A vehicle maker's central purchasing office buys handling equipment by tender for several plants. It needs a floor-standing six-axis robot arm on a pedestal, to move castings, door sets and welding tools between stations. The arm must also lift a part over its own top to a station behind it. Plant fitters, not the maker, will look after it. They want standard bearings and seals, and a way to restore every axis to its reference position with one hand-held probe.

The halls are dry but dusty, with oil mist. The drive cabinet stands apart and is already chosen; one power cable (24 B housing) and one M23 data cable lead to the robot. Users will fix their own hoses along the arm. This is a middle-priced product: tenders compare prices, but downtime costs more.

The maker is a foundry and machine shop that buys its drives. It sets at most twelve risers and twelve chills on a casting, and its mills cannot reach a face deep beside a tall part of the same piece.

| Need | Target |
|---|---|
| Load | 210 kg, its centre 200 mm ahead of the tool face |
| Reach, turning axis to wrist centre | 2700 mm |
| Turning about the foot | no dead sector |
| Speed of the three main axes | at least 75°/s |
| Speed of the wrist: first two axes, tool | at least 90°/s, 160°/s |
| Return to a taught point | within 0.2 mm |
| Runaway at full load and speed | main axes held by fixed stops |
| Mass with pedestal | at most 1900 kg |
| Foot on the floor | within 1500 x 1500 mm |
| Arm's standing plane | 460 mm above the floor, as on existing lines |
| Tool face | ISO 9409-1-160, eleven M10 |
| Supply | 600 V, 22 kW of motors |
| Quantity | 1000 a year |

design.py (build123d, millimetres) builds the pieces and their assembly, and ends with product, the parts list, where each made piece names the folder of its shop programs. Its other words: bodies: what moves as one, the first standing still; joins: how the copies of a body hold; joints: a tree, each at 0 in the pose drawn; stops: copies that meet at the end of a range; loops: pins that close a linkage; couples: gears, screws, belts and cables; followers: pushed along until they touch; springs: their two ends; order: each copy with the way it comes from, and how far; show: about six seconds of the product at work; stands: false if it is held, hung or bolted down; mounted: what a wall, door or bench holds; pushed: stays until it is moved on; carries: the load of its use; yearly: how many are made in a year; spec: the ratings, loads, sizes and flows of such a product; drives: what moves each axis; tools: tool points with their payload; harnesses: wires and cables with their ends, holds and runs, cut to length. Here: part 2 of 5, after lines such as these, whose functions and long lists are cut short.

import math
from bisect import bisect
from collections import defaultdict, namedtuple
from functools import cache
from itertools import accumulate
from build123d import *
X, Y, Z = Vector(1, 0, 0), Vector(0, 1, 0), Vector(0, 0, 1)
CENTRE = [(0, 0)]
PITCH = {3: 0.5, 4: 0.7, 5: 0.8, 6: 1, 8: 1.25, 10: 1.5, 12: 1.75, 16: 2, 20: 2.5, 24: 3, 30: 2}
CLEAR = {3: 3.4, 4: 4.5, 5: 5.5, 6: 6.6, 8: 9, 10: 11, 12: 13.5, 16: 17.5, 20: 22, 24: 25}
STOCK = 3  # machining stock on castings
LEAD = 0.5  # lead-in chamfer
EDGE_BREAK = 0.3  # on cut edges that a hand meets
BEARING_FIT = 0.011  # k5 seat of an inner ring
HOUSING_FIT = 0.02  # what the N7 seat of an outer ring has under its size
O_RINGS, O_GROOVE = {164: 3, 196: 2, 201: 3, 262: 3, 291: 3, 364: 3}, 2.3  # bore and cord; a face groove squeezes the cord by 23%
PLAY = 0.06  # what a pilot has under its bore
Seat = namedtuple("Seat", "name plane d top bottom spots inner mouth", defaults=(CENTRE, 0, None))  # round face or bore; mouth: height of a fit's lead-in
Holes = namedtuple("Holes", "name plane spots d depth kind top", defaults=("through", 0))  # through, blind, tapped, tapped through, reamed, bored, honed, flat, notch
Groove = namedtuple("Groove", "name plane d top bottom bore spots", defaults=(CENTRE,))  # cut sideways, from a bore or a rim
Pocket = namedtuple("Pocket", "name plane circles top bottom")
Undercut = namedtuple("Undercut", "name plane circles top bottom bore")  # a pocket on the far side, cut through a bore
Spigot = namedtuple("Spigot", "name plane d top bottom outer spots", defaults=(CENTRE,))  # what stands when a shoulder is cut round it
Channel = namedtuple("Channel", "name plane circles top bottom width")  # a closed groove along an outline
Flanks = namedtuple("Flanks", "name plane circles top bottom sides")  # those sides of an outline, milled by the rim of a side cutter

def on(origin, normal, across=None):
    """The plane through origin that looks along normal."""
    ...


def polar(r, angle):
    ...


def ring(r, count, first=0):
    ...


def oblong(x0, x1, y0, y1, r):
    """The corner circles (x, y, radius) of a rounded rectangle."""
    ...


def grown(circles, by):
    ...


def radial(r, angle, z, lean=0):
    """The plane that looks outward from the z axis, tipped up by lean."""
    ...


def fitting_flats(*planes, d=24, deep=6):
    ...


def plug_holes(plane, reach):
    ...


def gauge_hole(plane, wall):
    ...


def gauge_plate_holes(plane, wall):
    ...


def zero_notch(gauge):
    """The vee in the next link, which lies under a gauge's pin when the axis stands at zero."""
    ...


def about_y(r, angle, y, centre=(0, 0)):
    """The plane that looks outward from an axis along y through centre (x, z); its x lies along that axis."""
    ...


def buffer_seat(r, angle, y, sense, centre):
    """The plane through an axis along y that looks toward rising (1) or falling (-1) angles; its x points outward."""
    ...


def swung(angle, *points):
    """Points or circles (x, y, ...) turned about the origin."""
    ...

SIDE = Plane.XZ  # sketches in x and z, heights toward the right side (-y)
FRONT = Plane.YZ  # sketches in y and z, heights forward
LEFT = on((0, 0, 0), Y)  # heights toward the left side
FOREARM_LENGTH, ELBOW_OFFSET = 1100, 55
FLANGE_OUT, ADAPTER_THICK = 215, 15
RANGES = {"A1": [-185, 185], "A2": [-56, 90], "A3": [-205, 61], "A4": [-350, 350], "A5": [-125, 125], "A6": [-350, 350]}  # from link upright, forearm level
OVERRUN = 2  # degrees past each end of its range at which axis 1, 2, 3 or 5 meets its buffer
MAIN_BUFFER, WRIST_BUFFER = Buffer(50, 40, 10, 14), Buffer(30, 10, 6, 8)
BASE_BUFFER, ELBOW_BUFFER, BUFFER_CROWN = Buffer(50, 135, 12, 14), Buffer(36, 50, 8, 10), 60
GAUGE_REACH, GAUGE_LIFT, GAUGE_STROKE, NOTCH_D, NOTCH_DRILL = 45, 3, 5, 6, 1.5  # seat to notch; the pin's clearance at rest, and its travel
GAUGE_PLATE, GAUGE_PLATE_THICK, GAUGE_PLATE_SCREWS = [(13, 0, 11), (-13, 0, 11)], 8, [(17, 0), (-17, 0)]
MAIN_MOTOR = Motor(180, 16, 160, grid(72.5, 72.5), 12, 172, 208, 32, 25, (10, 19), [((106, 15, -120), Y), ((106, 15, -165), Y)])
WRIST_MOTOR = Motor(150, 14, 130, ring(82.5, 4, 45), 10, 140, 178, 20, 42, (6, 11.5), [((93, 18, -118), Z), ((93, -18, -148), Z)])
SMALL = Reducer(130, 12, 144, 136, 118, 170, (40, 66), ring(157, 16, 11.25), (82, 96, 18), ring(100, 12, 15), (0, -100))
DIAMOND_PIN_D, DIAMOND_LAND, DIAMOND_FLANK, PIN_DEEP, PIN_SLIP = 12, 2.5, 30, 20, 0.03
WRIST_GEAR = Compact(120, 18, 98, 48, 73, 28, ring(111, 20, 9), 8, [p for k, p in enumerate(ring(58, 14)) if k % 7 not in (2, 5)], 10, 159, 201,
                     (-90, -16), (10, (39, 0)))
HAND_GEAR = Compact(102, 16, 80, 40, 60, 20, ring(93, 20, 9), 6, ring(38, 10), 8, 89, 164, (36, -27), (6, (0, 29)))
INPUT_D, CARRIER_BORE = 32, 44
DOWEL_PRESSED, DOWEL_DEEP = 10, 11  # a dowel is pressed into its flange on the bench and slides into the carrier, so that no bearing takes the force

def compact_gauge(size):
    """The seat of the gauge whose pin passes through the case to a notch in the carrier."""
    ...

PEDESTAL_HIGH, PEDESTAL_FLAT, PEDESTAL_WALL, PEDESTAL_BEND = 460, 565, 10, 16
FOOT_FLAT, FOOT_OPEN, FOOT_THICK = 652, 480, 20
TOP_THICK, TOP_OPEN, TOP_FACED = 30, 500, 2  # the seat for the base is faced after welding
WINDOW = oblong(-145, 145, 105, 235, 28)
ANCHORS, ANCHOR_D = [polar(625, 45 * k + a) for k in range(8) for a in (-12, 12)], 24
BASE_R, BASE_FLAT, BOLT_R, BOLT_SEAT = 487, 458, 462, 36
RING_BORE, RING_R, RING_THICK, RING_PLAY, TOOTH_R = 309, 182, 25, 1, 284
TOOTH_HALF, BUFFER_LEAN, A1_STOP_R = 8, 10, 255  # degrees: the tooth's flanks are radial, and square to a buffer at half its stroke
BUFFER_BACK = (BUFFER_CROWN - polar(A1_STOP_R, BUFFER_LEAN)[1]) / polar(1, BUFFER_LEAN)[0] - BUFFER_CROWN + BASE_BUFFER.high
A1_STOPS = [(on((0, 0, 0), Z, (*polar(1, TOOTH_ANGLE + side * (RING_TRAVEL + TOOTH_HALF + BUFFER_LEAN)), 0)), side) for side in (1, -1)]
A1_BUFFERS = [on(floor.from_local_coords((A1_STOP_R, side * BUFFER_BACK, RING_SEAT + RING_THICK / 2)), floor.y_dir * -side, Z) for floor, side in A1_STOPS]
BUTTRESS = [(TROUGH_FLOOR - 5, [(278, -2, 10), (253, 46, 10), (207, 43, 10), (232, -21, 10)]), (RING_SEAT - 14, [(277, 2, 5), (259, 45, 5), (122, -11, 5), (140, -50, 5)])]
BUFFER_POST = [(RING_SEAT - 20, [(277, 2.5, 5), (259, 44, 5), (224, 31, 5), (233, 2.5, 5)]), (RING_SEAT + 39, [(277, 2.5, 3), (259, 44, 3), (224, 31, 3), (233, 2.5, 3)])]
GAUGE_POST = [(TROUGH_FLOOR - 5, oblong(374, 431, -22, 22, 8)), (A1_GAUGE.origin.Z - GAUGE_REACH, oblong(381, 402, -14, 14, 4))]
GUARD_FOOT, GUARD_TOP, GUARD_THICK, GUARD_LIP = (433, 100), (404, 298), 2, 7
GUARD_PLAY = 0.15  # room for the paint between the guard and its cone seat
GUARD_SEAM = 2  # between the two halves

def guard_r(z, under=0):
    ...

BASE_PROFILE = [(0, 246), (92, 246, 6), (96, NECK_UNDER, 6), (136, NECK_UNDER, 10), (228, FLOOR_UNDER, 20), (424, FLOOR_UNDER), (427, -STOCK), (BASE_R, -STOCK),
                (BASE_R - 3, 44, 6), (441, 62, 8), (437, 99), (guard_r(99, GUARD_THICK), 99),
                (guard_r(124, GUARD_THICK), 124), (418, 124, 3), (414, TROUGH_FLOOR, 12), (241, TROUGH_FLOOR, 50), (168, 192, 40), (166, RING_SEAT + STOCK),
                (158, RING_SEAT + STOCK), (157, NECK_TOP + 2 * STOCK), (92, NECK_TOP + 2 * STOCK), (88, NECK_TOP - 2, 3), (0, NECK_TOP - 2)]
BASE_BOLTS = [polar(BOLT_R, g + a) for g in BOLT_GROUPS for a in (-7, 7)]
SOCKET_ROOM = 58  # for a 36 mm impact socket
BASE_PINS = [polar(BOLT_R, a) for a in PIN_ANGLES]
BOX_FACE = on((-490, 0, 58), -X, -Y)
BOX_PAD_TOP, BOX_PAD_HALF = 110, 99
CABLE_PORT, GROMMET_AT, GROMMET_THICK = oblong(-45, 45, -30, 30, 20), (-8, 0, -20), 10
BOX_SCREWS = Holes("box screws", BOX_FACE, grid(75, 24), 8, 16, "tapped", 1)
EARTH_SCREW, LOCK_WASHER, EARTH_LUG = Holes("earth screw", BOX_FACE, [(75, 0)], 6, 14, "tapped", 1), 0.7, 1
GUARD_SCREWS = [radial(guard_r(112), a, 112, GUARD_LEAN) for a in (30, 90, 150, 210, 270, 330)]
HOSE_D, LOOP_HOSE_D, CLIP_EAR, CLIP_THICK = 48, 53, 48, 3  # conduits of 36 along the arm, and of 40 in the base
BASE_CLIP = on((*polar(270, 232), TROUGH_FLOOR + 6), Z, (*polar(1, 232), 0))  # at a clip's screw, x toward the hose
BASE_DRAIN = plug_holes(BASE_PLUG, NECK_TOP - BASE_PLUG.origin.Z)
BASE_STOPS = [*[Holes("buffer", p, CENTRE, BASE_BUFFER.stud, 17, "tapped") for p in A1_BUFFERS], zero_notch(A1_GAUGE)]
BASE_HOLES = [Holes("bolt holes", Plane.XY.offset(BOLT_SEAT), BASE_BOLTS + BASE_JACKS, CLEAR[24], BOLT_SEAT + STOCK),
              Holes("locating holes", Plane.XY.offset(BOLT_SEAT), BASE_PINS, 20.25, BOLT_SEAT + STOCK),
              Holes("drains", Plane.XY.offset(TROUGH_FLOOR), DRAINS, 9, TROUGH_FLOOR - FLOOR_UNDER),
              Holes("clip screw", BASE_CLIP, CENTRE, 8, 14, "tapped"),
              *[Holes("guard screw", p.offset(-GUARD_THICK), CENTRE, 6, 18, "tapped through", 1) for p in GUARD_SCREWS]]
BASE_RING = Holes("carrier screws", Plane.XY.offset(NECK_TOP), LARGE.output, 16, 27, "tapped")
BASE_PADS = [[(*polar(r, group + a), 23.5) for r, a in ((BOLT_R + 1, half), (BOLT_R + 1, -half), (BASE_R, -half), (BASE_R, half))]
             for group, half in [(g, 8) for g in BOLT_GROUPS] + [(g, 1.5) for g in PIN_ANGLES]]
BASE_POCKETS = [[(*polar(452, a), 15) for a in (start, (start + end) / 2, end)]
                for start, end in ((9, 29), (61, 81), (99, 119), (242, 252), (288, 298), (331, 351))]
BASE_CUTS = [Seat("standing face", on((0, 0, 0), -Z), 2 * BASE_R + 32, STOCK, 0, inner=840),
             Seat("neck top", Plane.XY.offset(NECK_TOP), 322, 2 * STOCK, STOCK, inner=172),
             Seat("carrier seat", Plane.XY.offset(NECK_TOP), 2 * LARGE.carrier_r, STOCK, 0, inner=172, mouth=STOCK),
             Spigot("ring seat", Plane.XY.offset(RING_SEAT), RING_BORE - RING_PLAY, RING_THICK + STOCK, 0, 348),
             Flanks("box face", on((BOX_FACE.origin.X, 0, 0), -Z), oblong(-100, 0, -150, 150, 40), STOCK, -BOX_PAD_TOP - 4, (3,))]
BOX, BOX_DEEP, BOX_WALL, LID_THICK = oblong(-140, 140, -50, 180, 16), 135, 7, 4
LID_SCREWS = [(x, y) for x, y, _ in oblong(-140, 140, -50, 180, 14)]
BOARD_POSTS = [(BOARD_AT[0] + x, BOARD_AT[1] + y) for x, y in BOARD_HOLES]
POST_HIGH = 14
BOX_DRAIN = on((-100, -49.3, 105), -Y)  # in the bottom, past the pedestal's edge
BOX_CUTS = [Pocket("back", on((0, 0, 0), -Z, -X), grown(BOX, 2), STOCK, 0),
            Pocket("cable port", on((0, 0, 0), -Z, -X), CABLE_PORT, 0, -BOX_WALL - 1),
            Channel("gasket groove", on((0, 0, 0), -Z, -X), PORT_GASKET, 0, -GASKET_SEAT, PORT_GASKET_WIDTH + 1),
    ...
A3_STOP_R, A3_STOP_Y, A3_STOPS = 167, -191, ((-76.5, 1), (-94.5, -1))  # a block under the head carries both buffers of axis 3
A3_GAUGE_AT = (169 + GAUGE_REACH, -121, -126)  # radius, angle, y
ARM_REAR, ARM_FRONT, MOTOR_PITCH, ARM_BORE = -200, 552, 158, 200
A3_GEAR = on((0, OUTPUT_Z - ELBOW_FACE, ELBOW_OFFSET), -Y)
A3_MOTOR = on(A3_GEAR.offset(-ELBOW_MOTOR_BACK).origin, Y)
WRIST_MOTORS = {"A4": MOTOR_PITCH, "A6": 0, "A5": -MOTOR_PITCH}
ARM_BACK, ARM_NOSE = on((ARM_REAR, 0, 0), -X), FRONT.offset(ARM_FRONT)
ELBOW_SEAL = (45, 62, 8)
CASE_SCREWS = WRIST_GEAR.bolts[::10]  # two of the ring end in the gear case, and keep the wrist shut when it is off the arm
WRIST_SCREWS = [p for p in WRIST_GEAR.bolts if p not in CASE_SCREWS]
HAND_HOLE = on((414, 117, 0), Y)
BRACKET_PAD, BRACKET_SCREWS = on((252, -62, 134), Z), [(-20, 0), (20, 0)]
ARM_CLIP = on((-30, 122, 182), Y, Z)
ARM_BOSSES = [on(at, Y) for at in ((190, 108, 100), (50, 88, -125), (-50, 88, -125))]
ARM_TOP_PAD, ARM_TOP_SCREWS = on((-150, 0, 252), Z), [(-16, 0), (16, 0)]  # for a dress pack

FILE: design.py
FOREARM_CUTS = [Seat("case face", A3_GEAR.offset(SMALL.flange[0]), 2 * SMALL.flange_r + 6, STOCK, 0, inner=2 * SMALL.body_r - 12),
                Seat("case pilot", A3_GEAR, 2 * SMALL.body_r, SMALL.flange[0], -24, inner=2 * SMALL.body_r - 20, mouth=SMALL.flange[0]),
                Seat("seal seat", A3_GEAR.offset(-44), ELBOW_SEAL[1], 0, -ELBOW_SEAL[2], mouth=0),
                Holes("shaft way", A3_GEAR.offset(-44), CENTRE, 50, 15, "flat"),
                Holes("case screws", A3_GEAR.offset(SMALL.flange[0]), SMALL.bolts, 12, 27, "tapped"),
                Pocket("motor face", A3_MOTOR, oblong(-108, 108, -108, 108, 24), STOCK, 0),
                Seat("motor pilot", A3_MOTOR, MAIN_MOTOR.pilot, 0, -8, inner=MAIN_MOTOR.pilot - 20, mouth=0),
                Holes("motor screws", A3_MOTOR, MAIN_MOTOR.bolts, MAIN_MOTOR.screw, 24, "tapped"),
                Seat("cap face", HAND_HOLE, 108, 8, 0), Seat("hand hole", HAND_HOLE, 70, 0, -18),
                Pocket("rear face", ARM_BACK, oblong(-92, 92, -266, 266, 10), STOCK, 0),
                Seat("motor pilots", ARM_BACK, WRIST_MOTOR.pilot, 0, -8, [(0, z) for z in WRIST_MOTORS.values()], WRIST_MOTOR.pilot - 20, 0),
                Holes("motor screws", ARM_BACK, [(x, y + z) for z in WRIST_MOTORS.values() for x, y in WRIST_MOTOR.bolts], WRIST_MOTOR.screw, 23, "tapped"),
                Seat("wrist face", ARM_NOSE, 246, STOCK, 0, inner=170), Seat("wrist pilot", ARM_NOSE, ARM_BORE, 0, -14, inner=ARM_BORE - 20, mouth=0),
                Holes("wrist screws", ARM_NOSE, WRIST_SCREWS, 8, 20, "tapped")]
ARM_PLUG = on(A3_GEAR.from_local_coords((*polar(173, 67.5), -33)), (polar(1, 67.5)[0], 0, polar(1, 67.5)[1]), Y)
ARM_GAUGE = about_y(*A3_GAUGE_AT, (0, ELBOW_OFFSET))
FOREARM_HOLES = [Holes("bracket screws", BRACKET_PAD, BRACKET_SCREWS, 8, 14, "tapped"), Holes("clip screw", ARM_CLIP, CENTRE, 8, 14, "tapped"),
                 *[Holes("dress pack screws", p, CENTRE, 8, 9, "tapped") for p in ARM_BOSSES],
                 Holes("dress pack screws", ARM_TOP_PAD, ARM_TOP_SCREWS, 8, 25, "tapped through"), *plug_holes(ARM_PLUG, 38), zero_notch(ARM_GAUGE)]
# On the reducer's flange, under two of its screws: the dog that meets the link's buffers.
# A hardened dowel that bears 140 kN takes their 66 kN, and a diamond pin keeps the dog square
DOG_THICK, DOG_R, DOG_SCREWS, SHEAR_PIN_D = 50, (146, 186), SMALL.bolts[:2], 16
DOG_DOWEL, DOG_PIN = (polar(158, 22.5 + a) for a in (-3.5, 4.5))
DOG_PINS = [(DOG_DOWEL, SHEAR_PIN_D), (DOG_PIN, DIAMOND_PIN_D)]
DOG_ENDS = [corner for (angle, sense), end in zip(A3_STOPS, RANGES["A3"][::-1])
            for corner in swung(angle + end + sense * OVERRUN, *[(r, sense * ELBOW_BUFFER.high, 0) for r in (100, 250)][::sense])]
DOG_HOLES = [Holes("screw holes", Plane.XY.offset(DOG_THICK), DOG_SCREWS, CLEAR[12], DOG_THICK),
             *[Holes("pin", on((*at, 0), -Z), CENTRE, d + PIN_SLIP, PIN_DEEP + 2, "reamed") for at, d in DOG_PINS]]

# ---------------------------------------------------------------- wrist, about the point where axes 4, 5 and 6 meet, inside
# Its gears run in fluid grease, behind a lip seal on each input shaft; faces without an O-ring get liquid gasket
BEARINGS = {"6204": (20, 47, 14), "6205": (25, 52, 15), "6304": (20, 52, 15), "6001": (12, 28, 8), "61818": (90, 115, 13)}
CIRCLIPS = {28: (29.4, 1.2, 1.3), 47: (49.5, 1.75, 1.85), 52: (55, 2, 2.15)}  # DIN 472: groove, thickness, groove width
SHAFT_CLIP, PINION_CLIP = (11.5, 1, 1.1), (19, 1.2, 1.3)  # DIN 471, likewise
PINION_SEAL, CORE_SEAL = (24, 47, 7), (12, 24, 7)  # DIN 3760: shaft, seat, width
KEYS = {"Key 20": (20, 6, 4, 14), "Key 12": (12, 4, 4, 14), "Long key": (12, 4, 4, 32),
        "Pinion key": (20, 6, 4, 28)}  # DIN 6885: shaft, width, height, length
KEY_DEPTH = 2.5
SHAFT_R, ROD_R, COLLAR_R, TUBE_BORE = (20 + BEARING_FIT) / 2, (12 + BEARING_FIT) / 2, 13, 13
CASE_REAR, ROOT_REAR, A4_ZERO, FORK_REAR = ARM_FRONT - FOREARM_LENGTH, -492, -413, -345
TRANSFER_MODULE, TRANSFER_TEETH, TRANSFER_WIDTH, BACKLASH = 2, 30, 18, 0.12
TRANSFER_TIP = TRANSFER_MODULE * (TRANSFER_TEETH + 2) / 2
TRANSFER_CENTRES = TRANSFER_MODULE * TRANSFER_TEETH
TRANSFER_AT = {"A4": -490, "A5": -512}  # rear faces of the two spur pairs
CASE_FLOOR, CASE_BACK, CASE_PLAY = -518, -594, 0.25
PINION_SEAT, PINION_FRONT, JOURNAL_R = -588, -524, (25 + BEARING_FIT) / 2  # outer faces of a pinion's two bearings
PINION_SPOTS = [(0, TRANSFER_CENTRES), (0, -TRANSFER_CENTRES)]
PINION_STOP, CORE_SEAL_AT = PINION_SEAT + BEARINGS["6204"][2], -548  # a circlip there keeps a pinion's rear bearing, and its seal stops on it
PINION_SEAL_AT, LAND_R = PINION_STOP + CIRCLIPS[47][2], PINION_SEAL[0] / 2
CUP_BORE, CUP_BALL, CUP_LENGTH, CUP_R, BALL_R = 36, 58, 72, 24, 13
CUP_AT, TRACK_R, TRACK_REACH, TRACK_PLAY = PINION_SEAT - 3, 5, 19, 0.1  # a front cup slides on its key, and so takes up the shaft's length
CUP_SCREW, SET_SCREW = radial(0, 135, 19), 8
SHAFT_NECK, BOOT_LENGTH = 8, 47
SHAFT_REAR = ARM_REAR - FOREARM_LENGTH + WRIST_MOTOR.stub - CUP_BORE + CUP_BALL
SHAFT_FRONT = CUP_AT - CUP_BALL
CENTRE_SHAFT = SHAFT_FRONT - SHAFT_REAR
DRIVE_SHAFT = math.hypot(CENTRE_SHAFT, MOTOR_PITCH - TRANSFER_CENTRES)
GEAR_CASE = [(0, CASE_BACK), (92, CASE_BACK, -3), (92, CASE_REAR - 12), ((ARM_BORE - CASE_PLAY) / 2, CASE_REAR - 12, -1),
             ((ARM_BORE - CASE_PLAY) / 2, CASE_REAR), (120, CASE_REAR, -1), (120, ROOT_REAR, -1), (WRIST_GEAR.body_r - PLAY / 2, ROOT_REAR),
             (WRIST_GEAR.body_r - PLAY / 2, ROOT_REAR + 5, -LEAD), (94, ROOT_REAR + 5), (94, CASE_FLOOR), (0, CASE_FLOOR)]
CASE_INSIDE, CASE_OUTSIDE, CASE_THICK = FRONT.offset(CASE_FLOOR), on((PINION_SEAT, 0, 0), -X), CASE_FLOOR - CASE_BACK


def circlip_groove(plane, bore, z, spots=CENTRE):
    return Groove("circlip", plane, CIRCLIPS[bore][0], z + CIRCLIPS[bore][2], z, bore, spots)


def shaft_groove(z):
    return Groove("circlip", Plane.XY.offset(z), SHAFT_CLIP[0], SHAFT_CLIP[2], 0, 12)


GEAR_CASE_CUTS = [Holes("shaft ways", CASE_INSIDE, PINION_SPOTS, 40, CASE_THICK + 0.5, "flat"), Holes("rod way", CASE_INSIDE, CENTRE, 20, CASE_THICK + 0.5, "flat"),
                  Holes("relief", CASE_INSIDE, CENTRE, 40, 23, "flat"), Seat("core seal", CASE_INSIDE, CORE_SEAL[1], -23, CORE_SEAL_AT - CASE_FLOOR, mouth=-23),
                  circlip_groove(CASE_INSIDE, 47, PINION_STOP - CASE_FLOOR, PINION_SPOTS),
                  Seat("front pinion bearings", CASE_INSIDE, 52, 0, PINION_FRONT - BEARINGS["6205"][2] - CASE_FLOOR, PINION_SPOTS, mouth=0),
                  Seat("rear pinion bearings", CASE_INSIDE, 47, 0, PINION_SEAT - CASE_FLOOR, PINION_SPOTS, mouth=PINION_FRONT - BEARINGS["6205"][2] - CASE_FLOOR),
                  Seat("tube bearing", CASE_INSIDE, 47, 0, -20, mouth=0), circlip_groove(CASE_INSIDE, 52, PINION_FRONT - CASE_FLOOR, PINION_SPOTS),
                  Seat("rod bearing", CASE_OUTSIDE, 28, PINION_SEAT - CASE_BACK, -BEARINGS["6001"][2], mouth=PINION_SEAT - CASE_BACK),
                  circlip_groove(CASE_OUTSIDE, 28, 0)]
CASE_PLUGS = [on((-505, 0, side * 116), Z * side) for side in (1, -1)]  # vent and drain of the gear room, sunk in the wall
CASE_PLUG_SEATS = fitting_flats(*CASE_PLUGS, d=19, deep=5)
GEAR_CASE_HOLES = [*[Holes("oil plug", p, CENTRE, 12, 23, "tapped through") for p in CASE_PLUGS],
                   Holes("wrist screws", FRONT.offset(ROOT_REAR), WRIST_SCREWS, CLEAR[8], ROOT_REAR - CASE_REAR),
                   Holes("case screws", FRONT.offset(ROOT_REAR), CASE_SCREWS, 8, 18, "tapped")]
WRIST_ROOT = [(WRIST_GEAR.body_r, ROOT_REAR, -1.4 * O_RINGS[196]), (120, ROOT_REAR, -1), (120, A4_ZERO, -LEAD), (WRIST_GEAR.body_r, A4_ZERO, -1)]
ROOT_CAP = on((-448, *polar(120, -18)), (0, *polar(1, -18)))
ROOT_CAP_HIGH = 3
FILLER_CAP = [(0, -10), (36.5, -10), (36, ROOT_CAP_HIGH), (0, ROOT_CAP_HIGH)]
WRIST_ROOT_CUTS = [Holes("wrist screws", FRONT.offset(A4_ZERO), WRIST_GEAR.bolts, CLEAR[8], A4_ZERO - ROOT_REAR)]
ROLL_GAUGE = Plane(FRONT.offset(A4_ZERO).location * compact_gauge(WRIST_GEAR).location)
ROLL_GAUGE_SEAT = fitting_flats(ROLL_GAUGE, d=22)
ROOT_GALLERY = Groove("oil gallery", FRONT, 207, -441, -471, 2 * WRIST_GEAR.body_r)  # leads from the filler round the reducer's case into the gear room
WRIST_ROOT_HOLES = [Holes("oil filler", ROOT_CAP, CENTRE, 10, 18, "tapped through"), gauge_hole(ROLL_GAUGE, 21)]
MITRE_MODULE, MITRE_TEETH, MITRE_FACE, MITRE_FRONT, MITRE_BACK, MITRE_KEY = 2, 22, 9, 17, 36, 27  # from the cone's apex
MITRE_TIP, MITRE_TOE = 46, MITRE_FRONT - 0.5  # the blank is topped and faced, to run inside its bearing's bore
BEVEL_FLOOR = MITRE_TOE - 1
SHIM = 0.5  # behind each mitre gear, picked to set its backlash
MITRE_SEAT = MITRE_BACK + SHIM
CROSS_AT = {"A5": -235, "A6": -175}  # the two cross shafts in the fork
OUTER_BEARING, BELT_FLOOR, COVER_FACE = 98, 119, 142  # from the wrist's middle plane
OUTER_BEARING_END = OUTER_BEARING + BEARINGS["6304"][2]
PULLEY_AT = {"A5": 143, "A6": 122}
PULLEY_TEETH, BELT_PITCH, BELT_WIDTH, PULLEY_WIDTH = 25, 10, 16, 19  # 530 N at peak torque; twelve teeth bear 1400 N at rest and 640 N at full speed
PULLEY_R = PULLEY_TEETH * BELT_PITCH / (2 * math.pi)
# A roller inside each belt turns on an eccentric, which can take up 2.6 mm of its length. A hex key in the eccentric's top turns and holds it
# while its screw is tightened. It stands at half its throw, where the belt has 300 N of pretension.
ROLLER_D, ROLLER_HUB, ROLLER_THROW, ROLLER_GRIP, ROLLER_KEY = 52, 30, 8, 17, 8
ROLLER_SCREWS = {"A5": (-74, -18.3), "A6": (-99, 18.3)}
CORE_NOSE = CROSS_AT["A6"] - 10
CORE_SPAN = (CUP_AT - CUP_BORE, CORE_NOSE + BEARINGS["6001"][2])
TILT_ROD_SPAN, ROD_SEAL, INPUT_PLUG = (-80, 172), (12, 16, 3), 8.6  # the shaft slides in the reducer's input, between a plug there and the cover's bearing
TUBE_KEYS = [("Key 20", TRANSFER_AT["A5"] + TRANSFER_WIDTH / 2), ("Key 20", CROSS_AT["A5"] - MITRE_KEY)]
CORE_KEYS = [("Long key", CUP_AT - CUP_BORE / 2), ("Key 12", CROSS_AT["A6"] - MITRE_KEY)]
TILT_ROD_KEYS = [("Long key", -62), ("Key 12", PULLEY_AT["A5"] + PULLEY_WIDTH / 2)]
PINION_KEY = ("Pinion key", CUP_AT - CUP_BORE / 2)
PINION_GROOVE = Groove("circlip", Plane.XY.offset(PINION_SEAT - PINION_CLIP[2]), PINION_CLIP[0], PINION_CLIP[2], 0, 20)
CORE_CLIPS = (PINION_SEAT + BEARINGS["6001"][2], CROSS_AT["A6"] - MITRE_SEAT - SHAFT_CLIP[1], PINION_SEAT - SHAFT_CLIP[1])
TILT_ROD_CLIPS = (PULLEY_AT["A5"] - SHAFT_CLIP[1],)
A4_FACE, NOSE_END, FORK_PILOT, FORK_FLANGE = A4_ZERO + WRIST_GEAR.face, CROSS_AT["A5"] - MITRE_SEAT, 92, 12
NOSE_SEAT, TUBE_SPACER = NOSE_END - BEARINGS["6204"][2], TRANSFER_AT["A5"] - PULLEY_AT["A6"] + OUTER_BEARING_END
# A needle bearing in the tube's nose, ahead of its keyway, steadies the core shaft behind its mitre gear, and runs on a hardened band of it
NEEDLE_BEARING_BORE = 12  # shaft diameter, inside the needles
NEEDLE_BEARING_OD = 16  # outside diameter, once pressed in
NEEDLE_BEARING_L = 10  # width
NEEDLE_BEARING_NEEDLE = 1.5  # needle diameter
NEEDLE_BEARING_N = 22  # needles
NEEDLE_BEARING_WALL = 0.5  # cup wall
NEEDLE_AT, NEEDLE_SINK, NEEDLE_SEAT_R = CROSS_AT["A5"] - MITRE_TOE + 1, 0.5, (NEEDLE_BEARING_OD - HOUSING_FIT) / 2
CORE_RACE = (NEEDLE_AT - 5, NEEDLE_AT + NEEDLE_BEARING_L + 5)
TUBE_REAR, TUBE_COLLAR, TUBE_FRONT = TUBE_SPACER - BEARINGS["6204"][2], TRANSFER_AT["A5"] + TRANSFER_WIDTH, NEEDLE_AT + NEEDLE_BEARING_L + NEEDLE_SINK
TUBE_SEAT_FLOOR = NEEDLE_AT - NEEDLE_SINK
TILT_TUBE = [(TUBE_BORE / 2, TUBE_REAR), (SHAFT_R, TUBE_REAR, -LEAD), (SHAFT_R, TUBE_COLLAR), (12.5, TUBE_COLLAR), (12.5, NOSE_SEAT), (SHAFT_R, NOSE_SEAT),
             (SHAFT_R, TUBE_FRONT, -LEAD), (NEEDLE_SEAT_R, TUBE_FRONT, -LEAD), (NEEDLE_SEAT_R, TUBE_SEAT_FLOOR), (TUBE_BORE / 2, TUBE_SEAT_FLOOR)]
FORK_SCREWS, FORK_DOWEL = ring(92, 24, 7.5), (92, 0)
A4_FLANGE = [(20, A4_FACE), (WRIST_GEAR.carrier_r, A4_FACE), (WRIST_GEAR.carrier_r, A4_FACE - 8, -LEAD), (102, A4_FACE - 8, -1), (102, FORK_REAR, -1),
             ((FORK_PILOT - PLAY) / 2, FORK_REAR),
             ((FORK_PILOT - PLAY) / 2, FORK_REAR + 8, -1), (31, FORK_REAR + 8), (28, NOSE_END + 4.5), (23.5, NOSE_END + 4.5, -LEAD), (23.5, NOSE_SEAT),
             (20, NOSE_SEAT)]
A4_FLANGE_CUTS = [Holes("carrier screws", FRONT.offset(FORK_REAR), WRIST_GEAR.output, CLEAR[10], FORK_REAR - A4_FACE),
                  Holes("screw heads", FRONT.offset(FORK_REAR), WRIST_GEAR.output, 18, 17, "flat"),
                  Holes("fork screws", FRONT.offset(FORK_REAR), FORK_SCREWS, 6, 16, "tapped"),
                  Holes("fork dowel", FRONT.offset(FORK_REAR), [FORK_DOWEL], 6, DOWEL_PRESSED, "reamed"), circlip_groove(FRONT, 47, NOSE_END)]
A4_FLANGE_HOLES = [Holes("carrier dowel", on((A4_FACE, 0, 0), -X), [WRIST_GEAR.dowel[1]], WRIST_GEAR.dowel[0], DOWEL_PRESSED, "reamed")]
A5_ZERO, CHEEK_IN, CAP_FACE = 84, 104, 146
A5_FACE = A5_ZERO + WRIST_GEAR.face
# x, right side, left side, bottom, top, fullness
FORK_BODY = [(-298, -98, 92, -92, 92, 2.1), (-280, -118, 101, -96, 96, 2.5), (-235, -130, 116, -96, 96, 3.2), (-170, -132, 142, -97, 97, 4.5),
             (-100, -132, 151, -101, 101, 7), (0, -132, 151, -104, 104, 8)]
FORK_NECK = [(0, FORK_REAR - STOCK), (102, FORK_REAR - STOCK), (102, FORK_REAR + FORK_FLANGE + 2), (83, FORK_REAR + FORK_FLANGE + STOCK), (83, -290), (0, -290)]
FORK_EAR = [(0, A5_FACE - STOCK), (72, A5_FACE - STOCK), (74, A5_FACE + 2), (106, A5_FACE + 2), (106, CAP_FACE + 2 * STOCK, 12), (0, CAP_FACE + 2 * STOCK)]
THROAT = [(-150, 0, -16), (-264, -130, 0), (150, -130, 0), (150, 130, 0), (-264, 130, 0)]  # the hand tilts 125 degrees each way in it
BELT_REAR = -221
BELT_CHEEK, BELT_ROOM = [(0, 0, 88), (BELT_REAR, 0, 88)], [(0, 0, 62), (BELT_REAR, 0, 62)]
FORK_MOUTH = [(0, FORK_REAR - 10), (FORK_PILOT / 2 - STOCK, FORK_REAR - 10), (FORK_PILOT / 2 - STOCK, -322), (64, -318, 8), (66, -270), (0, -270)]
FORK_ROOM = [(-284, oblong(-88, 78, -74, 74, 62)), (-240, oblong(-106, 98, -80, 80, 56)), (-222, oblong(-106, 104, -72, 72, 52)),
             (CORE_NOSE - 2, oblong(-106, 112, -38, 38, 30))]
CROSS_BOSS = [(CROSS_AT["A6"], 0, 36), (CROSS_AT["A5"], 0, 36)]
COVER_SCREWS = [*[polar(75, a) for a in (-45, 0, 45)], *[(BELT_REAR * k / 3, z) for k in range(4) for z in (-75, 75)],
                *[(x + BELT_REAR, z) for x, z in (polar(75, a) for a in (135, 180, 225))]]
COVER_DOWELS = [(-36, 75), (-181, -75)]
CAP_SCREWS = [p for k, p in enumerate(ring(58, 14)) if k % 7 in (2, 5)]
CROSS_SPOTS = [(x, 0) for x in CROSS_AT.values()]
FORK_BACK = on((FORK_REAR, 0, 0), -X)
# The hand slides in between the cheeks; a bush through the left one then centres the reducer's carrier, before its screws are tightened.
CENTRING_BORE, CAP_SINK = 90, 13
CENTRING_BUSH = [(15, A5_FACE - 12), (CARRIER_BORE / 2 - 0.015, A5_FACE - 12, -1), (CARRIER_BORE / 2 - 0.015, A5_FACE), ((CENTRING_BORE - PLAY) / 2, A5_FACE, -1),
                 ((CENTRING_BORE - PLAY) / 2, CAP_FACE - 10), (CENTRING_BORE / 2 - 1, CAP_FACE - 9), (CENTRING_BORE / 2 - 1, CAP_FACE - 0.1, -LEAD),
                 (38, CAP_FACE - 0.1, -LEAD), (38, A5_FACE + 8, 3), (15, A5_FACE + 8)]
A5_BUFFERS = [buffer_seat(150, side * (RANGES["A5"][1] + OVERRUN), 0, -side, (0, 0)).offset(-HAND_GEAR.flange_r - WRIST_BUFFER.high) for side in (1, -1)]


def bevel_bore(plane, top, spots=CENTRE):
    """The stepped bore of a bevel shaft; the plane lies at the cone's apex."""
    return [Seat("inner bearing", plane, 47, top, BEVEL_FLOOR, spots, mouth=OUTER_BEARING), Seat("outer bearing", plane, 52, top, OUTER_BEARING, spots, mouth=top),
            circlip_groove(plane, 52, OUTER_BEARING_END, spots)]


FORK_CUTS = [Seat("rear face", FORK_BACK, 208, STOCK, 0, inner=80), Seat("pilot", FORK_BACK, FORK_PILOT, 0, -10, inner=50, mouth=0),
             Holes("gear room", on((CORE_NOSE - 4, 0, 0), -X), CENTRE, 50, 4, "flat"),
             Seat("nose bearing", on((CORE_NOSE, 0, 0), -X), BEARINGS["6001"][1], 0, -BEARINGS["6001"][2] - 1, mouth=0),  # with 1 mm to float
             Holes("relief", on((CORE_NOSE, 0, 0), -X), CENTRE, 22, 10, "flat"), Holes("flange screws", FORK_BACK, FORK_SCREWS, CLEAR[6], FORK_FLANGE + STOCK),
             Groove("screw seats", FORK_BACK, 168, -FORK_FLANGE, -FORK_FLANGE - 4, 204), Holes("flange dowel", FORK_BACK, [FORK_DOWEL], 6.03, 8, "reamed"),
             Pocket("cover face", SIDE.offset(COVER_FACE), grown(BELT_CHEEK, 3), STOCK, 0), *bevel_bore(SIDE, BELT_FLOOR, CROSS_SPOTS),
             Seat("trunnion way", SIDE, 108, BELT_FLOOR, CHEEK_IN - 1),
             Seat("support bearing", SIDE, 115 - HOUSING_FIT, BELT_FLOOR, BELT_FLOOR - 13, inner=75, mouth=BELT_FLOOR),
             Holes("cover screws", SIDE.offset(COVER_FACE), COVER_SCREWS, 6, 14, "tapped"),
             Holes("cover dowels", SIDE.offset(COVER_FACE), COVER_DOWELS, 6, 10, "reamed"),
             Seat("cap face", LEFT.offset(CAP_FACE), 190, 2 * STOCK, 0), Seat("centring bore", LEFT, CENTRING_BORE, CAP_FACE, A5_FACE - STOCK - 1, mouth=CAP_FACE),
             Groove("carrier face", LEFT, 150, A5_FACE, A5_FACE - STOCK - 1, CENTRING_BORE),
             Holes("carrier screws", LEFT.offset(CAP_FACE), WRIST_GEAR.output, CLEAR[10], CAP_FACE - A5_FACE),
             Holes("screw heads", LEFT.offset(CAP_FACE), WRIST_GEAR.output, 21, CAP_SINK, "flat"),
             Holes("cap screws", LEFT.offset(CAP_FACE), CAP_SCREWS, 6, 14, "tapped")]
FORK_GAUGE, FORK_PLUGS = on((-127, 147, 0), Y, Z), [on((-256, 0, side * 93), Z * side) for side in (1, -1)]
FORK_CUTS += [Pocket("gauge pocket", FORK_GAUGE, oblong(-34, 34, -16, 16, 10), 6, -GAUGE_PLATE_THICK), *gauge_plate_holes(FORK_GAUGE, 28),
              Holes("roller seats", SIDE.offset(BELT_FLOOR + 2), [*ROLLER_SCREWS.values()], 24, 2, "flat"), *fitting_flats(*FORK_PLUGS)]
FORK_HOLES = [*[Holes("oil plug", p, CENTRE, 12, 17, "tapped through") for p in FORK_PLUGS],
              *[Holes("buffer", p, CENTRE, WRIST_BUFFER.stud, 9, "tapped") for p in A5_BUFFERS],
              Holes("roller screws", SIDE.offset(BELT_FLOOR), [*ROLLER_SCREWS.values()], 6, BELT_FLOOR - CHEEK_IN, "tapped through")]
COVER_STEPS = [(-STOCK, 0), (12, -1), (20, -4), (25, -10), (28, -20)]  # height, and how far the outline is drawn in
COVER_DOME = [(0, 24), (70, 24), (62, 28), (30, 39, 90), (0, 39)]
COVER_PLUG = on((-50, 0, 30), Z)  # for a look at the belts
COVER_PLUG_BOSS = [(0, -4), (16.5, -4), (16, 2), (0, 2)]  # spot-faced, it carries the plug's seal all round
COVER_PAD = oblong(-300, -280, -42, 42, 5)
COVER_INSIDE, COVER_GRIP = on((0, 0, 0), -Z), 13
BELT_COVER_CUTS = [Pocket("joint face", COVER_INSIDE, grown(BELT_CHEEK, 8), STOCK, 0), Seat("rod bearing", COVER_INSIDE, 28, -21, -30, mouth=-22),
                   Holes("relief", COVER_INSIDE.offset(-30), CENTRE, 22, 2, "flat"),
                   Holes("dowels", COVER_INSIDE, [(x, -y) for x, y in COVER_DOWELS], 6.03, 7, "reamed"),
                   Holes("plug seat", COVER_PLUG.offset(9), CENTRE, 34, 9, "flat"), Holes("plug", COVER_PLUG, CENTRE, 16, 8, "tapped through"),
                   Holes("screw holes", Plane.XY.offset(28), COVER_SCREWS, CLEAR[6], 28),
                   Holes("screw heads", Plane.XY.offset(28), COVER_SCREWS, 14, 28 - COVER_GRIP, "flat")]
WRIST_CAP = [(0, 0), (92, 0, -LEAD), (92, 6), (84, 11), (70, 13), (0, 13)]
WRIST_CAP_CUTS = [Holes("screw holes", Plane.XY.offset(13), CAP_SCREWS, CLEAR[6], 13), Holes("screw heads", Plane.XY.offset(13), CAP_SCREWS, 14, 5, "flat")]

TILT_SIDE, A6_ZERO, TRUNNION_PILOT = 100, 170, 60
A6_FLOOR = A6_ZERO - HAND_GEAR.body - 2
TILT_BARREL = [(0, -TILT_SIDE - STOCK), (72, -TILT_SIDE - STOCK), (84, -70, 40), (90, -8, 12), (122, 2, 10), (122, A5_ZERO + STOCK), (0, A5_ZERO + STOCK)]
TILT_NOSE = [(0, 20), (74, 20), (84, 85, 20), (101, 108, 14), (102, A6_ZERO + STOCK), (0, A6_ZERO + STOCK)]
TILT_ROOM = [(0, -62), (66, -62, 14), (72, 26, 4), (0, 26)]
NOSE_ROOM = [(20, oblong(-56, 16, -60, 60, 34)), (106, oblong(-68, 16, -70, 70, 40))]
SPINDLE_BOSS = [(0, 31), (33, 31, 3), (33, 110), (0, 110)]
TRUNNION_SCREWS = ring(37, 6, 15)
TILT_CUTS = [Seat("case face", LEFT.offset(A5_ZERO), 246, 20, 0, inner=180),
             Seat("case pilot", LEFT.offset(A5_ZERO), 2 * WRIST_GEAR.body_r, 0, -WRIST_GEAR.body - 1, inner=2 * WRIST_GEAR.body_r - 20, mouth=0),
             Holes("case screws", LEFT.offset(A5_ZERO), WRIST_GEAR.bolts, 8, 20, "tapped"),
             Holes("rod way", LEFT.offset(A5_ZERO - WRIST_GEAR.body), CENTRE, 16, 13),
             Seat("trunnion face", SIDE.offset(TILT_SIDE), 152, STOCK, 0),
             Seat("trunnion pilot", SIDE, TRUNNION_PILOT, TILT_SIDE, 60, inner=50, mouth=TILT_SIDE),
             Holes("trunnion screws", SIDE.offset(TILT_SIDE), TRUNNION_SCREWS, 5, 14, "tapped"),
             Seat("case face", FRONT.offset(A6_ZERO), 208, STOCK, 0, inner=146),
             Seat("case pilot", FRONT.offset(A6_ZERO), 2 * HAND_GEAR.body_r, 0, A6_FLOOR - A6_ZERO, mouth=0),
             *bevel_bore(FRONT, A6_FLOOR), Holes("case screws", FRONT.offset(A6_ZERO), HAND_GEAR.bolts, 6, 16, "tapped")]
TILT_GAUGE, TILT_PLUG = Plane(FRONT.offset(A6_ZERO).location * compact_gauge(HAND_GEAR).location), on((0, 18, 120), Z)
NOTCH_LUG, NOTCH_LUG_AT = [(0, -52), (9, -30), (9, 0), (0, 0)], on((-122, FORK_GAUGE.origin.Y - GAUGE_REACH, 0), Y)
TILT_HOLES = [*gauge_plate_holes(TILT_GAUGE, 20), *plug_holes(TILT_PLUG, 54), zero_notch(FORK_GAUGE)]
# The support bearing is caught between the trunnion's collar and the fork's lip, with 0.5 mm to float
SUPPORT_R, SUPPORT_END, TRUNNION_COLLAR_R, TRUNNION_TOP = (90 + BEARING_FIT) / 2, BELT_FLOOR + 0.5, 48, PULLEY_AT["A6"] - 1
TRUNNION = [(23.5, MITRE_BACK), ((TRUNNION_PILOT - PLAY) / 2, MITRE_BACK, -1), ((TRUNNION_PILOT - PLAY) / 2, TILT_SIDE),
            (SUPPORT_R, TILT_SIDE, -LEAD), (SUPPORT_R, SUPPORT_END), (TRUNNION_COLLAR_R, SUPPORT_END), (TRUNNION_COLLAR_R, TRUNNION_TOP, -EDGE_BREAK),
            (26, TRUNNION_TOP, -LEAD), (26, OUTER_BEARING), (23.5, OUTER_BEARING, -LEAD)]
TRUNNION_SINK = 8
TRUNNION_CUTS = [bevel_bore(Plane.XY, TRUNNION_TOP)[2], Holes("screw holes", Plane.XY.offset(TRUNNION_TOP), TRUNNION_SCREWS, CLEAR[5], TRUNNION_TOP - TILT_SIDE),
                 Holes("screw heads", Plane.XY.offset(TRUNNION_TOP), TRUNNION_SCREWS, 10, TRUNNION_SINK, "flat")]
A6_FACE = A6_ZERO + HAND_GEAR.face
# Tool face to ISO 9409-1-160-11-M10: recess 100 H7, with the screw heads sunk under its floor, and pin hole 10 H7
RECESS_FLOOR, FLANGE_BACK = FLANGE_OUT - 9, FLANGE_OUT - 22
FLANGE_SCREW_SEAT = RECESS_FLOOR - 8.5
TOOL_FLANGE = [(20, A6_FACE), (HAND_GEAR.carrier_r, A6_FACE), (HAND_GEAR.carrier_r, A6_FACE - 3, -LEAD), (68, A6_FACE - 3), (72, FLANGE_BACK), (104, FLANGE_BACK),
               (113, FLANGE_BACK + 7), (113, FLANGE_OUT, -LEAD), (50, FLANGE_OUT, -LEAD), (50, RECESS_FLOOR), (20, RECESS_FLOOR)]
TOOL_PIN, *TOOL_SCREWS = ring(80, 12, 90)
TOOL_FLANGE_CUTS = [Holes("screw heads", Plane.XY.offset(RECESS_FLOOR), HAND_GEAR.output, 14, RECESS_FLOOR - FLANGE_SCREW_SEAT, "flat"),
                    Holes("carrier screws", Plane.XY.offset(RECESS_FLOOR), HAND_GEAR.output, CLEAR[8], RECESS_FLOOR - A6_FACE),
                    Holes("tool screws", Plane.XY.offset(FLANGE_OUT), TOOL_SCREWS, 10, 22, "tapped through"),
                    Holes("tool pin", Plane.XY.offset(FLANGE_OUT), [TOOL_PIN], 10, 12, "reamed"),
                    Holes("carrier dowel", Plane.XY.offset(RECESS_FLOOR), [HAND_GEAR.dowel[1]], HAND_GEAR.dowel[0], RECESS_FLOOR - A6_FACE, "reamed")]
ADAPTER = [(40, -7), (50 - PLAY / 2, -7, -LEAD), (50 - PLAY / 2, 0), (116, 0, -LEAD), (116, ADAPTER_THICK, -1), (60, ADAPTER_THICK, -1), (60, 4), (40, 4)]
ADAPTER_TOP = Plane.XY.offset(ADAPTER_THICK)
ADAPTER_CUTS = [Holes("flange screws", ADAPTER_TOP, TOOL_SCREWS, CLEAR[10], ADAPTER_THICK), Holes("screw heads", ADAPTER_TOP, TOOL_SCREWS, 17, 10, "flat"),
                Holes("tool pin", ADAPTER_TOP, [TOOL_PIN], 10.1, ADAPTER_THICK),
                Holes("gripper screws", ADAPTER_TOP, ring(80, 6, 15) + ring(102, 8, 22.5), 8, ADAPTER_THICK, "tapped through")]


def bevel_shaft(axis, hollow=False):
    """Only the idler is hollow: the tilt shaft runs through it, in a seal."""
    end, collar = PULLEY_AT[axis] + PULLEY_WIDTH, MITRE_SEAT + BEARINGS["6204"][2]
    seal, floor = ROD_SEAL[1] / 2, end - ROD_SEAL[2]
    inside = [(seal, end, -0.3), (seal, floor), (TUBE_BORE / 2, floor), (TUBE_BORE / 2, MITRE_FRONT)] if hollow else [(0, end), (0, MITRE_FRONT)]
    return [(SHAFT_R, MITRE_FRONT, -LEAD), (SHAFT_R, collar), (COLLAR_R, collar), (COLLAR_R, OUTER_BEARING), (SHAFT_R, OUTER_BEARING), (SHAFT_R, end, -LEAD), *inside]


def bevel_keys(axis):
    return [("Key 20", MITRE_KEY), ("Key 20", PULLEY_AT[axis] + 8)]


def spacer(axis):
    return [(10.1, OUTER_BEARING_END, -LEAD), (COLLAR_R, OUTER_BEARING_END), (COLLAR_R, PULLEY_AT[axis]), (10.1, PULLEY_AT[axis], -LEAD)]


def pinion_shaft(axis):
    teeth, shoulder, journal = TRANSFER_AT[axis], PINION_SEAT + BEARINGS["6204"][2], PINION_FRONT - BEARINGS["6205"][2]
    return [(0, CUP_AT - CUP_BORE), (SHAFT_R, CUP_AT - CUP_BORE, -LEAD), (SHAFT_R, shoulder), (LAND_R - 0.6, shoulder), (LAND_R, shoulder + 2),
            (LAND_R, journal - 1), (JOURNAL_R, journal), (JOURNAL_R, PINION_FRONT),
            (15, PINION_FRONT), (15, teeth), (TRANSFER_TIP, teeth), (TRANSFER_TIP, teeth + TRANSFER_WIDTH), (0, teeth + TRANSFER_WIDTH)]


def wheel_blank(bore):
    return [(bore / 2, 0, -LEAD), (TRANSFER_TIP, 0), (TRANSFER_TIP, TRANSFER_WIDTH), (bore / 2, TRANSFER_WIDTH, -LEAD)]


def hub_keyway(bore):
    """Width, and reach from the axis."""
    return {12: 4, 20: 6, 32: 10}[bore], bore / 2 + (3.3 if bore > 20 else 1.8)


def key_seat(name, z):
    return on((KEYS[name][0] / 2 - KEY_DEPTH, 0, z), X, Z)


def keyways(keys):
    return [Pocket("keyway", key_seat(name, z), [(way * (length - width) / 2, 0, width / 2) for way in (1, -1)], KEY_DEPTH + 0.5, 0)
            for name, z in keys for _, width, _, length in [KEYS[name]]]


# ================================================================ features
ADD, CUT, KEEP = Mode.ADD, Mode.SUBTRACT, Mode.INTERSECT


def outline(circles):
    """The face inside a band laid anticlockwise round circles (x, y, r). A negative r is a hollow, and 0 a corner."""
    after = circles[1:] + circles[:1]
    ways = [math.atan2(b[1] - a[1], b[0] - a[0]) - math.acos((a[2] - b[2]) / math.dist(a[:2], b[:2])) for a, b in zip(circles, after)]
    touch = lambda c, way: (c[0] + c[2] * math.cos(way), c[1] + c[2] * math.sin(way))
    edges = []
    for k, (circle, following) in enumerate(zip(circles, after)):
        if circle[2]:
            sweep = (ways[k] - ways[k - 1]) % math.copysign(math.tau, circle[2])
            edges.append(Edge.make_three_point_arc(*(touch(circle, ways[k - 1] + sweep * t) for t in (0, 0.5, 1))))
        edges.append(Edge.make_line(touch(circle, ways[k]), touch(following, ways[k])))
    return Face(Wire(edges))


def band(circles, width):
    return Face(outline(grown(circles, width / 2)).outer_wire(), [outline(grown(circles, -width / 2)).outer_wire()])


def eased(profile):
    """Each corner (r, z, size) as its points: one if sharp, two for a chamfer (negative size), three for a fillet."""
    corners = []
    for before, (r, z, *size), after in zip(profile[-1:] + profile, profile, profile[1:] + profile[:1]):
        at = Vector(r, z)
        a, b = ((Vector(*p[:2]) - at).normalized() for p in (before, after))
        if not size:
            corners.append([at])
        elif size[0] < 0:
            corners.append([at - a * size[0], at - b * size[0]])
        else:
            half = math.acos(a.dot(b)) / 2
            corners.append([at + a * size[0] / math.tan(half), at + (a + b).normalized() * size[0] * (1 / math.sin(half) - 1),
                            at + b * size[0] / math.tan(half)])
    return corners


def turned(profile, plane=Plane.XY, mode=ADD):
    """Revolves a profile of (radius, height) about the plane's z."""
    corners, edges = eased(profile), []
    for points, following in zip(corners, corners[1:] + corners[:1]):
        if len(points) > 1:
            edges.append((Edge.make_line if len(points) == 2 else Edge.make_three_point_arc)(*points))
        edges.append(Edge.make_line(points[-1], following[0]))
    revolve(plane.location * Rot(90, 0, 0) * Face(Wire(edges)), Axis(plane.origin, plane.z_dir), mode=mode)


def raised(faces, z0, z1, plane=Plane.XY, mode=ADD):
    extrude([plane.offset(z0).location * f for f in faces], amount=z1 - z0, dir=plane.z_dir, mode=mode)


def pad(circles, z0, z1, plane=Plane.XY, mode=ADD):
    raised([outline(circles)], z0, z1, plane, mode)


def disc(d, z0, z1, plane=Plane.XY, mode=ADD, spots=CENTRE):
    raised([Pos(*spot) * Face(Wire.make_circle(d / 2)) for spot in spots], z0, z1, plane, mode)


def sleeve(bore, d, z0, z1, plane=Plane.XY, mode=ADD):
    turned([(bore / 2, z0), (d / 2, z0), (d / 2, z1), (bore / 2, z1)], plane, mode)


def even(rows, count):
    """Rows at even steps, on curves that pass through the given ones and never overshoot them."""
    steps = [math.hypot(b[0] - a[0], max(abs(v - u) for u, v in zip(a[1:], b[1:]))) for a, b in zip(rows, rows[1:])]
    rates = [[(v - u) / h for u, v in zip(a, b)] for a, b, h in zip(rows, rows[1:], steps)]
    slopes = [rates[0], *([2 * p * q / (p + q) if p * q > 0 else 0 for p, q in zip(a, b)] for a, b in zip(rates, rates[1:])), rates[-1]]
    run, out = [0, *accumulate(steps)], []
    for i in range(count):
        k = min(bisect(run, s := i * run[-1] / (count - 1)), len(steps)) - 1
        t, h = (s - run[k]) / steps[k], steps[k]
        out.append([(1 + 2 * t) * (1 - t) ** 2 * a + t * (1 - t) ** 2 * h * p + t * t * (3 - 2 * t) * b + t * t * (t - 1) * h * q for a, b, p,
                    q in zip(rows[k], rows[k + 1], slopes[k], slopes[k + 1])])
    return out


def stacked(sections, plane=Plane.XY, mode=ADD, smooth=0):
    """Lofts outlines (height, circles): straight between them, or flowing through so many even steps."""
    if smooth:
        rows = even([(z, *(v for circle in circles for v in circle)) for z, circles in sections], smooth)
        sections = [(r[0], list(zip(r[1::3], r[2::3], r[3::3]))) for r in rows]
    loft([plane.offset(z).location * outline(circles) for z, circles in sections], ruled=not smooth, mode=mode)


def boss(circles, depth, plane, mode=ADD):
    """A drafted pad whose top lies in the plane."""
    stacked([(-depth, grown(circles, depth * 0.06)), (0, circles)], plane, mode)


def section(x, y0, y1, z0, z1, fullness):
    """The outline across x, widest at z = 0; fullness 2 is an ellipse and 8 nearly square. Both halves lean in by the draft."""
    y, half, edges = (y0 + y1) / 2, (y1 - y0) / 2, []
    for high in (z1, z0):
        lean = 0.026 * abs(high) * min(fullness - 2, 1)
        turns = [k * math.pi / 400 for k in range(401)]
        rise = [math.sin(t) ** (2 / fullness) if 0 < k < 400 else 0 for k, t in enumerate(turns)]
        fine = [(y + (half - lean * r) * math.copysign(abs(math.cos(t)) ** (2 / fullness), math.cos(t)), high * r) for t, r in zip(turns, rise)]
        run = [0, *accumulate(map(math.dist, fine, fine[1:]))]
        spots = [(min(bisect(run, s := run[-1] * k / 16), 400) - 1, s) for k in range(17)]
        points = [Vector(x, *(a + (b - a) * (s - run[i]) / (run[i + 1] - run[i]) for a, b in zip(fine[i], fine[i + 1]))) for i, s in spots]
        ways = [Vector(0, -lean, way * high).normalized() * (run[-1] / 16) for way in (1, -1)]
        edges.append(Edge.make_spline(points, ways, parameters=list(range(17)), scale=False))
    return Face(Wire(edges))


def flowing(rows, plane=Plane.XY, ruled=False):
    loft([plane.location * section(*row) for row in (rows if ruled else even(rows, 14))], ruled=ruled)


def tap_drill(d):
    return {8: 6.8, 12: 10.2}.get(d, d - PITCH[d])


def cutter(cut):
    """The (radius, height) outline of what a machined feature takes away."""
    r = cut.d / 2
    if isinstance(cut, Groove):
        mouth = cut.bore / 2 + math.copysign(1, cut.bore - cut.d)
        return [(mouth, cut.top), (r, cut.top), (r, cut.bottom), (mouth, cut.bottom)]
    if isinstance(cut, Seat):
        wall = [(r, cut.top + 0.1)] if cut.mouth is None else [(r + LEAD, cut.top + 0.1), (r + LEAD, cut.mouth), (r, cut.mouth - LEAD)]
        return [(cut.inner / 2, cut.top + 0.1), *wall, (r, cut.bottom), (cut.inner / 2, cut.bottom)]
    if isinstance(cut, Spigot):
        return [(r - LEAD, cut.top + 0.1), (cut.outer / 2, cut.top + 0.1), (cut.outer / 2, cut.bottom), (r, cut.bottom), (r, cut.top - LEAD), (r - LEAD, cut.top)]
    if cut.kind == "notch":
        return [(0, 0.1), (r + 0.1, 0.1), (NOTCH_DRILL / 2, NOTCH_DRILL / 2 - r), (NOTCH_DRILL / 2, -cut.depth), (0, -cut.depth)]
    hole = [(0, cut.top), (r, cut.top), (r, -cut.depth)]
    if cut.kind == "tapped":
        core, floor = tap_drill(cut.d) / 2, -cut.depth - 2 * PITCH[cut.d]
        return [*hole, (core, -cut.depth), (core, floor), (0, floor)]
    return [*hole, (0, -cut.depth)]


def machined(cuts):
    tools = []
    for cut in cuts:
        if isinstance(cut, Channel):
            tools.append(cut.plane.offset(cut.bottom).location * Solid.extrude(band(cut.circles, cut.width), Z * (cut.top + 0.1 - cut.bottom)))
        elif isinstance(cut, (Pocket, Undercut, Flanks)):
            tools.append(cut.plane.offset(cut.bottom).location * Solid.extrude(outline(cut.circles), Z * (cut.top + 0.1 * isinstance(cut, Pocket) - cut.bottom)))
        else:
            tool = Solid.revolve(Face(Wire.make_polygon([(r, 0, z) for r, z in cutter(cut)])), 360, Axis.Z)
            tools += [cut.plane.location * Pos(*spot) * tool for spot in cut.spots]
    if tools:
        add(tools, mode=CUT)


def flank(module, teeth, shift=0.0):
    """(radius, half the tooth's angle) up a 20 degree involute flank."""
    pressure, pitch = math.radians(20), module * teeth / 2
    base, root, tip = pitch * math.cos(pressure), pitch + module * (shift - 1.25), pitch + module * (shift + 1)
    involute = lambda a: math.tan(a) - a
    half = (module * (math.pi / 2 + 2 * shift * math.tan(pressure)) - BACKLASH) / (2 * pitch) + involute(pressure)
    start = max(base, root + 0.1)
    return [(r, math.degrees(half - involute(math.acos(min(base / r, 1))))) for r in (root, start, (start + tip) / 2, tip)]


def gear_outline(module, teeth, shift=0.0, first=0.0):
    edges, side = [], flank(module, teeth, shift)
    for k in range(teeth):
        at, step = first + 360 * k / teeth, 360 / teeth
        up, down = [polar(r, at - a) for r, a in side], [polar(r, at + a) for r, a in side[::-1]]
        edges += [Edge.make_line(*up[:2]), Edge.make_three_point_arc(*up[1:]), Edge.make_line(up[3], down[0]), Edge.make_three_point_arc(*down[:3]),
                  Edge.make_line(*down[2:]),
                  Edge.make_line(down[3], polar(side[0][0], at + step - side[0][1]))]
    return Face(Wire(edges))


def keyed_bore(d, z0, z1, under=0):
    width, reach = hub_keyway(d)
    disc(d - under, z0, z1, mode=CUT)
    pad(oblong(0, reach, -width / 2, width / 2, 0), z0, z1, mode=CUT)


def octagon(flat, r):
    return [(*polar((flat - r) / math.cos(math.pi / 8), 22.5 + 45 * k), r) for k in range(8)]


def break_edges(*shapes):
    chamfer(list({edge: None for shape in shapes for edge in shape.edges()}), EDGE_BREAK)


def finished(casting, cuts):
    with BuildPart() as piece:
        add(casting)
        machined(cuts)
    return piece.part


def turned_piece(profile, cuts=(), plane=Plane.XY):
    with BuildPart() as piece:
        turned(profile, plane)
        machined(cuts)
    return piece.part


# ================================================================ pedestal and base
FOOT_RIM, FOOT_OPENING = octagon(FOOT_FLAT, 10), octagon(FOOT_OPEN, 40)


def make_pedestal_foot():
    with BuildPart() as foot:
        pad(FOOT_RIM, 0, FOOT_THICK)
        disc(ANCHOR_D, 0, FOOT_THICK, mode=CUT, spots=ANCHORS)
        break_edges(foot.faces().sort_by(Axis.Z)[-1])
        pad(FOOT_OPENING, 0, FOOT_THICK, mode=CUT)
    return foot.part


def make_pedestal_wall():
    """Four sides of the octagon. The square-cut ends of two halves leave a vee for the weld."""
    inside = PEDESTAL_FLAT - PEDESTAL_WALL
    end = inside * math.tan(math.pi / 8)
    bends = (octagon(inside, PEDESTAL_BEND) * 2)[6:9]
    last = [(*tuple(Vector(flat, end).rotate(Axis.Z, 45))[:2], 0) for flat in (PEDESTAL_FLAT, inside)]
    with BuildPart() as wall:
        pad([(-end, -inside, 0), (-end, -PEDESTAL_FLAT, 0), *grown(bends, PEDESTAL_WALL), *last, *[(x, y, -r) for x, y, r in bends[::-1]]], 0,
            PEDESTAL_HIGH - FOOT_THICK)
        for angle in (0, -90):
            pad(WINDOW, -PEDESTAL_WALL - 1, 1, radial(PEDESTAL_FLAT, angle, 0), CUT)
        ends = [face for face in wall.faces() if math.isclose(face.area, PEDESTAL_WALL * (PEDESTAL_HIGH - FOOT_THICK))]
        break_edges(*wall.faces().filter_by(Plane.XY).group_by(SortBy.AREA)[-1], *ends, *(window for face in wall.faces() for window in face.inner_wires()))
    return wall.part


TOP_FACE = Plane.XY.offset(TOP_THICK - TOP_FACED)
TOP_SEAT = Seat("base seat", TOP_FACE, 2 * BASE_R + 36, TOP_FACED, 0, inner=836)
TOP_HOLES = [Holes("base bolts", TOP_FACE, BASE_BOLTS, 24, TOP_THICK - TOP_FACED, "tapped through"), Holes("locating pins", TOP_FACE, BASE_PINS, 20, 20, "reamed")]


def make_pedestal_top():
    with BuildPart() as top:
        pad(octagon(PEDESTAL_FLAT - PEDESTAL_WALL, PEDESTAL_BEND + 4), 0, TOP_THICK)
        disc(TOP_OPEN, 0, TOP_THICK, mode=CUT)
        machined([TOP_SEAT])
        underside, _, upper = top.faces().filter_by(Plane.XY).group_by(Axis.Z)
        break_edges(*underside, *upper)
        machined(TOP_HOLES)
    return top.part


CLIP_PAD = [(0, 0, 16), (CLIP_EAR, 0, 16)]


@cache
def base_casting():
    with BuildPart() as base:
        turned(BASE_PROFILE)
        pad([(-BASE_FLAT - 0.5, -10, 0), (-BASE_FLAT + 4, 80, 0), (-520, 80, 0), (-520, -10, 0)], -300, 300, FRONT, CUT)
        stacked([(-STOCK, oblong(-470, -430, -100, 100, 6)), (97, oblong(-470, -418, -96, 96, 6))])
        stacked([(z, oblong(BOX_FACE.origin.X - STOCK, -445 + draft, -BOX_PAD_HALF - draft, BOX_PAD_HALF + draft, 6)) for z, draft in ((-STOCK, 4), (BOX_PAD_TOP, 0))])
        pad(CABLE_PORT, -95, STOCK + 1, BOX_FACE, CUT)
        boss(CLIP_PAD, 10, BASE_CLIP)
        for circles in BASE_PADS:  # the shop's spindle does not reach down past the neck, so hardened washers lie on cast seats
            stacked([(BOLT_SEAT, circles), (GUARD_FOOT[1], grown(circles, 1.5))], mode=CUT)
        for at in BASE_BOLTS:
            turned([(0, 0), (SOCKET_ROOM / 2, 0), (SOCKET_ROOM / 2 + 1.3, 64), (0, 64)], on((*at, BOLT_SEAT), Z), CUT)
        stacked(GAUGE_POST)
        for (floor, side), seat in zip(A1_STOPS, A1_BUFFERS):
            for sections in (BUTTRESS, BUFFER_POST):
                stacked([(z, [(out, side * (BUFFER_BACK + back), r) for out, back, r in circles][::side]) for z, circles in sections], floor)
            pad(oblong(-BASE_BUFFER.d / 2 - 8, 40, -36, 36, 0), 0, 40, seat, CUT)
        for circles in BASE_POCKETS:
            stacked([(-STOCK, grown(circles, 1.5)), (34, circles)], mode=CUT)
    return base.part


def make_base():
    return finished(base_casting(), [*BASE_HOLES, *BASE_CUTS, BASE_RING, *BASE_DRAIN, *BASE_STOPS, BOX_SCREWS, EARTH_SCREW])


def make_stop_ring():
    with BuildPart() as stop:
        disc(2 * RING_R, 0, RING_THICK)
        pad([(0, 0, 0), *[corner for side in (-1, 1) for corner in swung(side * TOOTH_HALF, (TOOTH_R - 4, -4 * side, 4))]], 0, RING_THICK)
        fillet([e for e in stop.edges().filter_by(Axis.Z) if RING_R - 5 < e.center().X < RING_R], 8)
        disc(RING_BORE, 0, RING_THICK, mode=CUT)
    return stop.part


def make_cable_guard():
    """One of two halves, which come off sideways and lay the cable loop open."""
    foot, top, lip, inside = GUARD_FOOT[1], GUARD_TOP[1], GUARD_TOP[0] - GUARD_LIP, GUARD_THICK - GUARD_PLAY
    with BuildPart() as guard:
        turned([(guard_r(foot, -GUARD_PLAY), foot), (guard_r(top, -GUARD_PLAY), top, 4 + GUARD_THICK), (lip, top), (lip, top - GUARD_THICK),
                (guard_r(top - GUARD_THICK, inside), top - GUARD_THICK, 4), (guard_r(foot, inside), foot)])
        pad(oblong(-BASE_R, BASE_R, -BASE_R, GUARD_SEAM / 2, 0), 0, top, mode=CUT)
        for screw in GUARD_SCREWS[:3]:
            disc(CLEAR[6], -2 * GUARD_THICK, 1, screw, CUT)
    return guard.part


@cache
def box_casting():
    top = BOX_DEEP + STOCK
    with BuildPart() as box:
        stacked([(-STOCK, grown(BOX, -3)), (top, BOX)])
        stacked([(BOX_WALL, grown(BOX, -BOX_WALL - 4)), (top, grown(BOX, -BOX_WALL))], mode=CUT)
        disc(19, BOX_WALL - 1, top, spots=LID_SCREWS)
        for x, y in BOARD_POSTS:
            turned([(0, 1), (7, 1), (6, POST_HIGH), (0, POST_HIGH)], on((x, y, 0), Z))
        pad(oblong(-11, 11, -120, 11, 0), 0, 2, BOX_DRAIN, CUT)
    return box.part


def make_connector_box():
    return finished(box_casting(), BOX_CUTS)
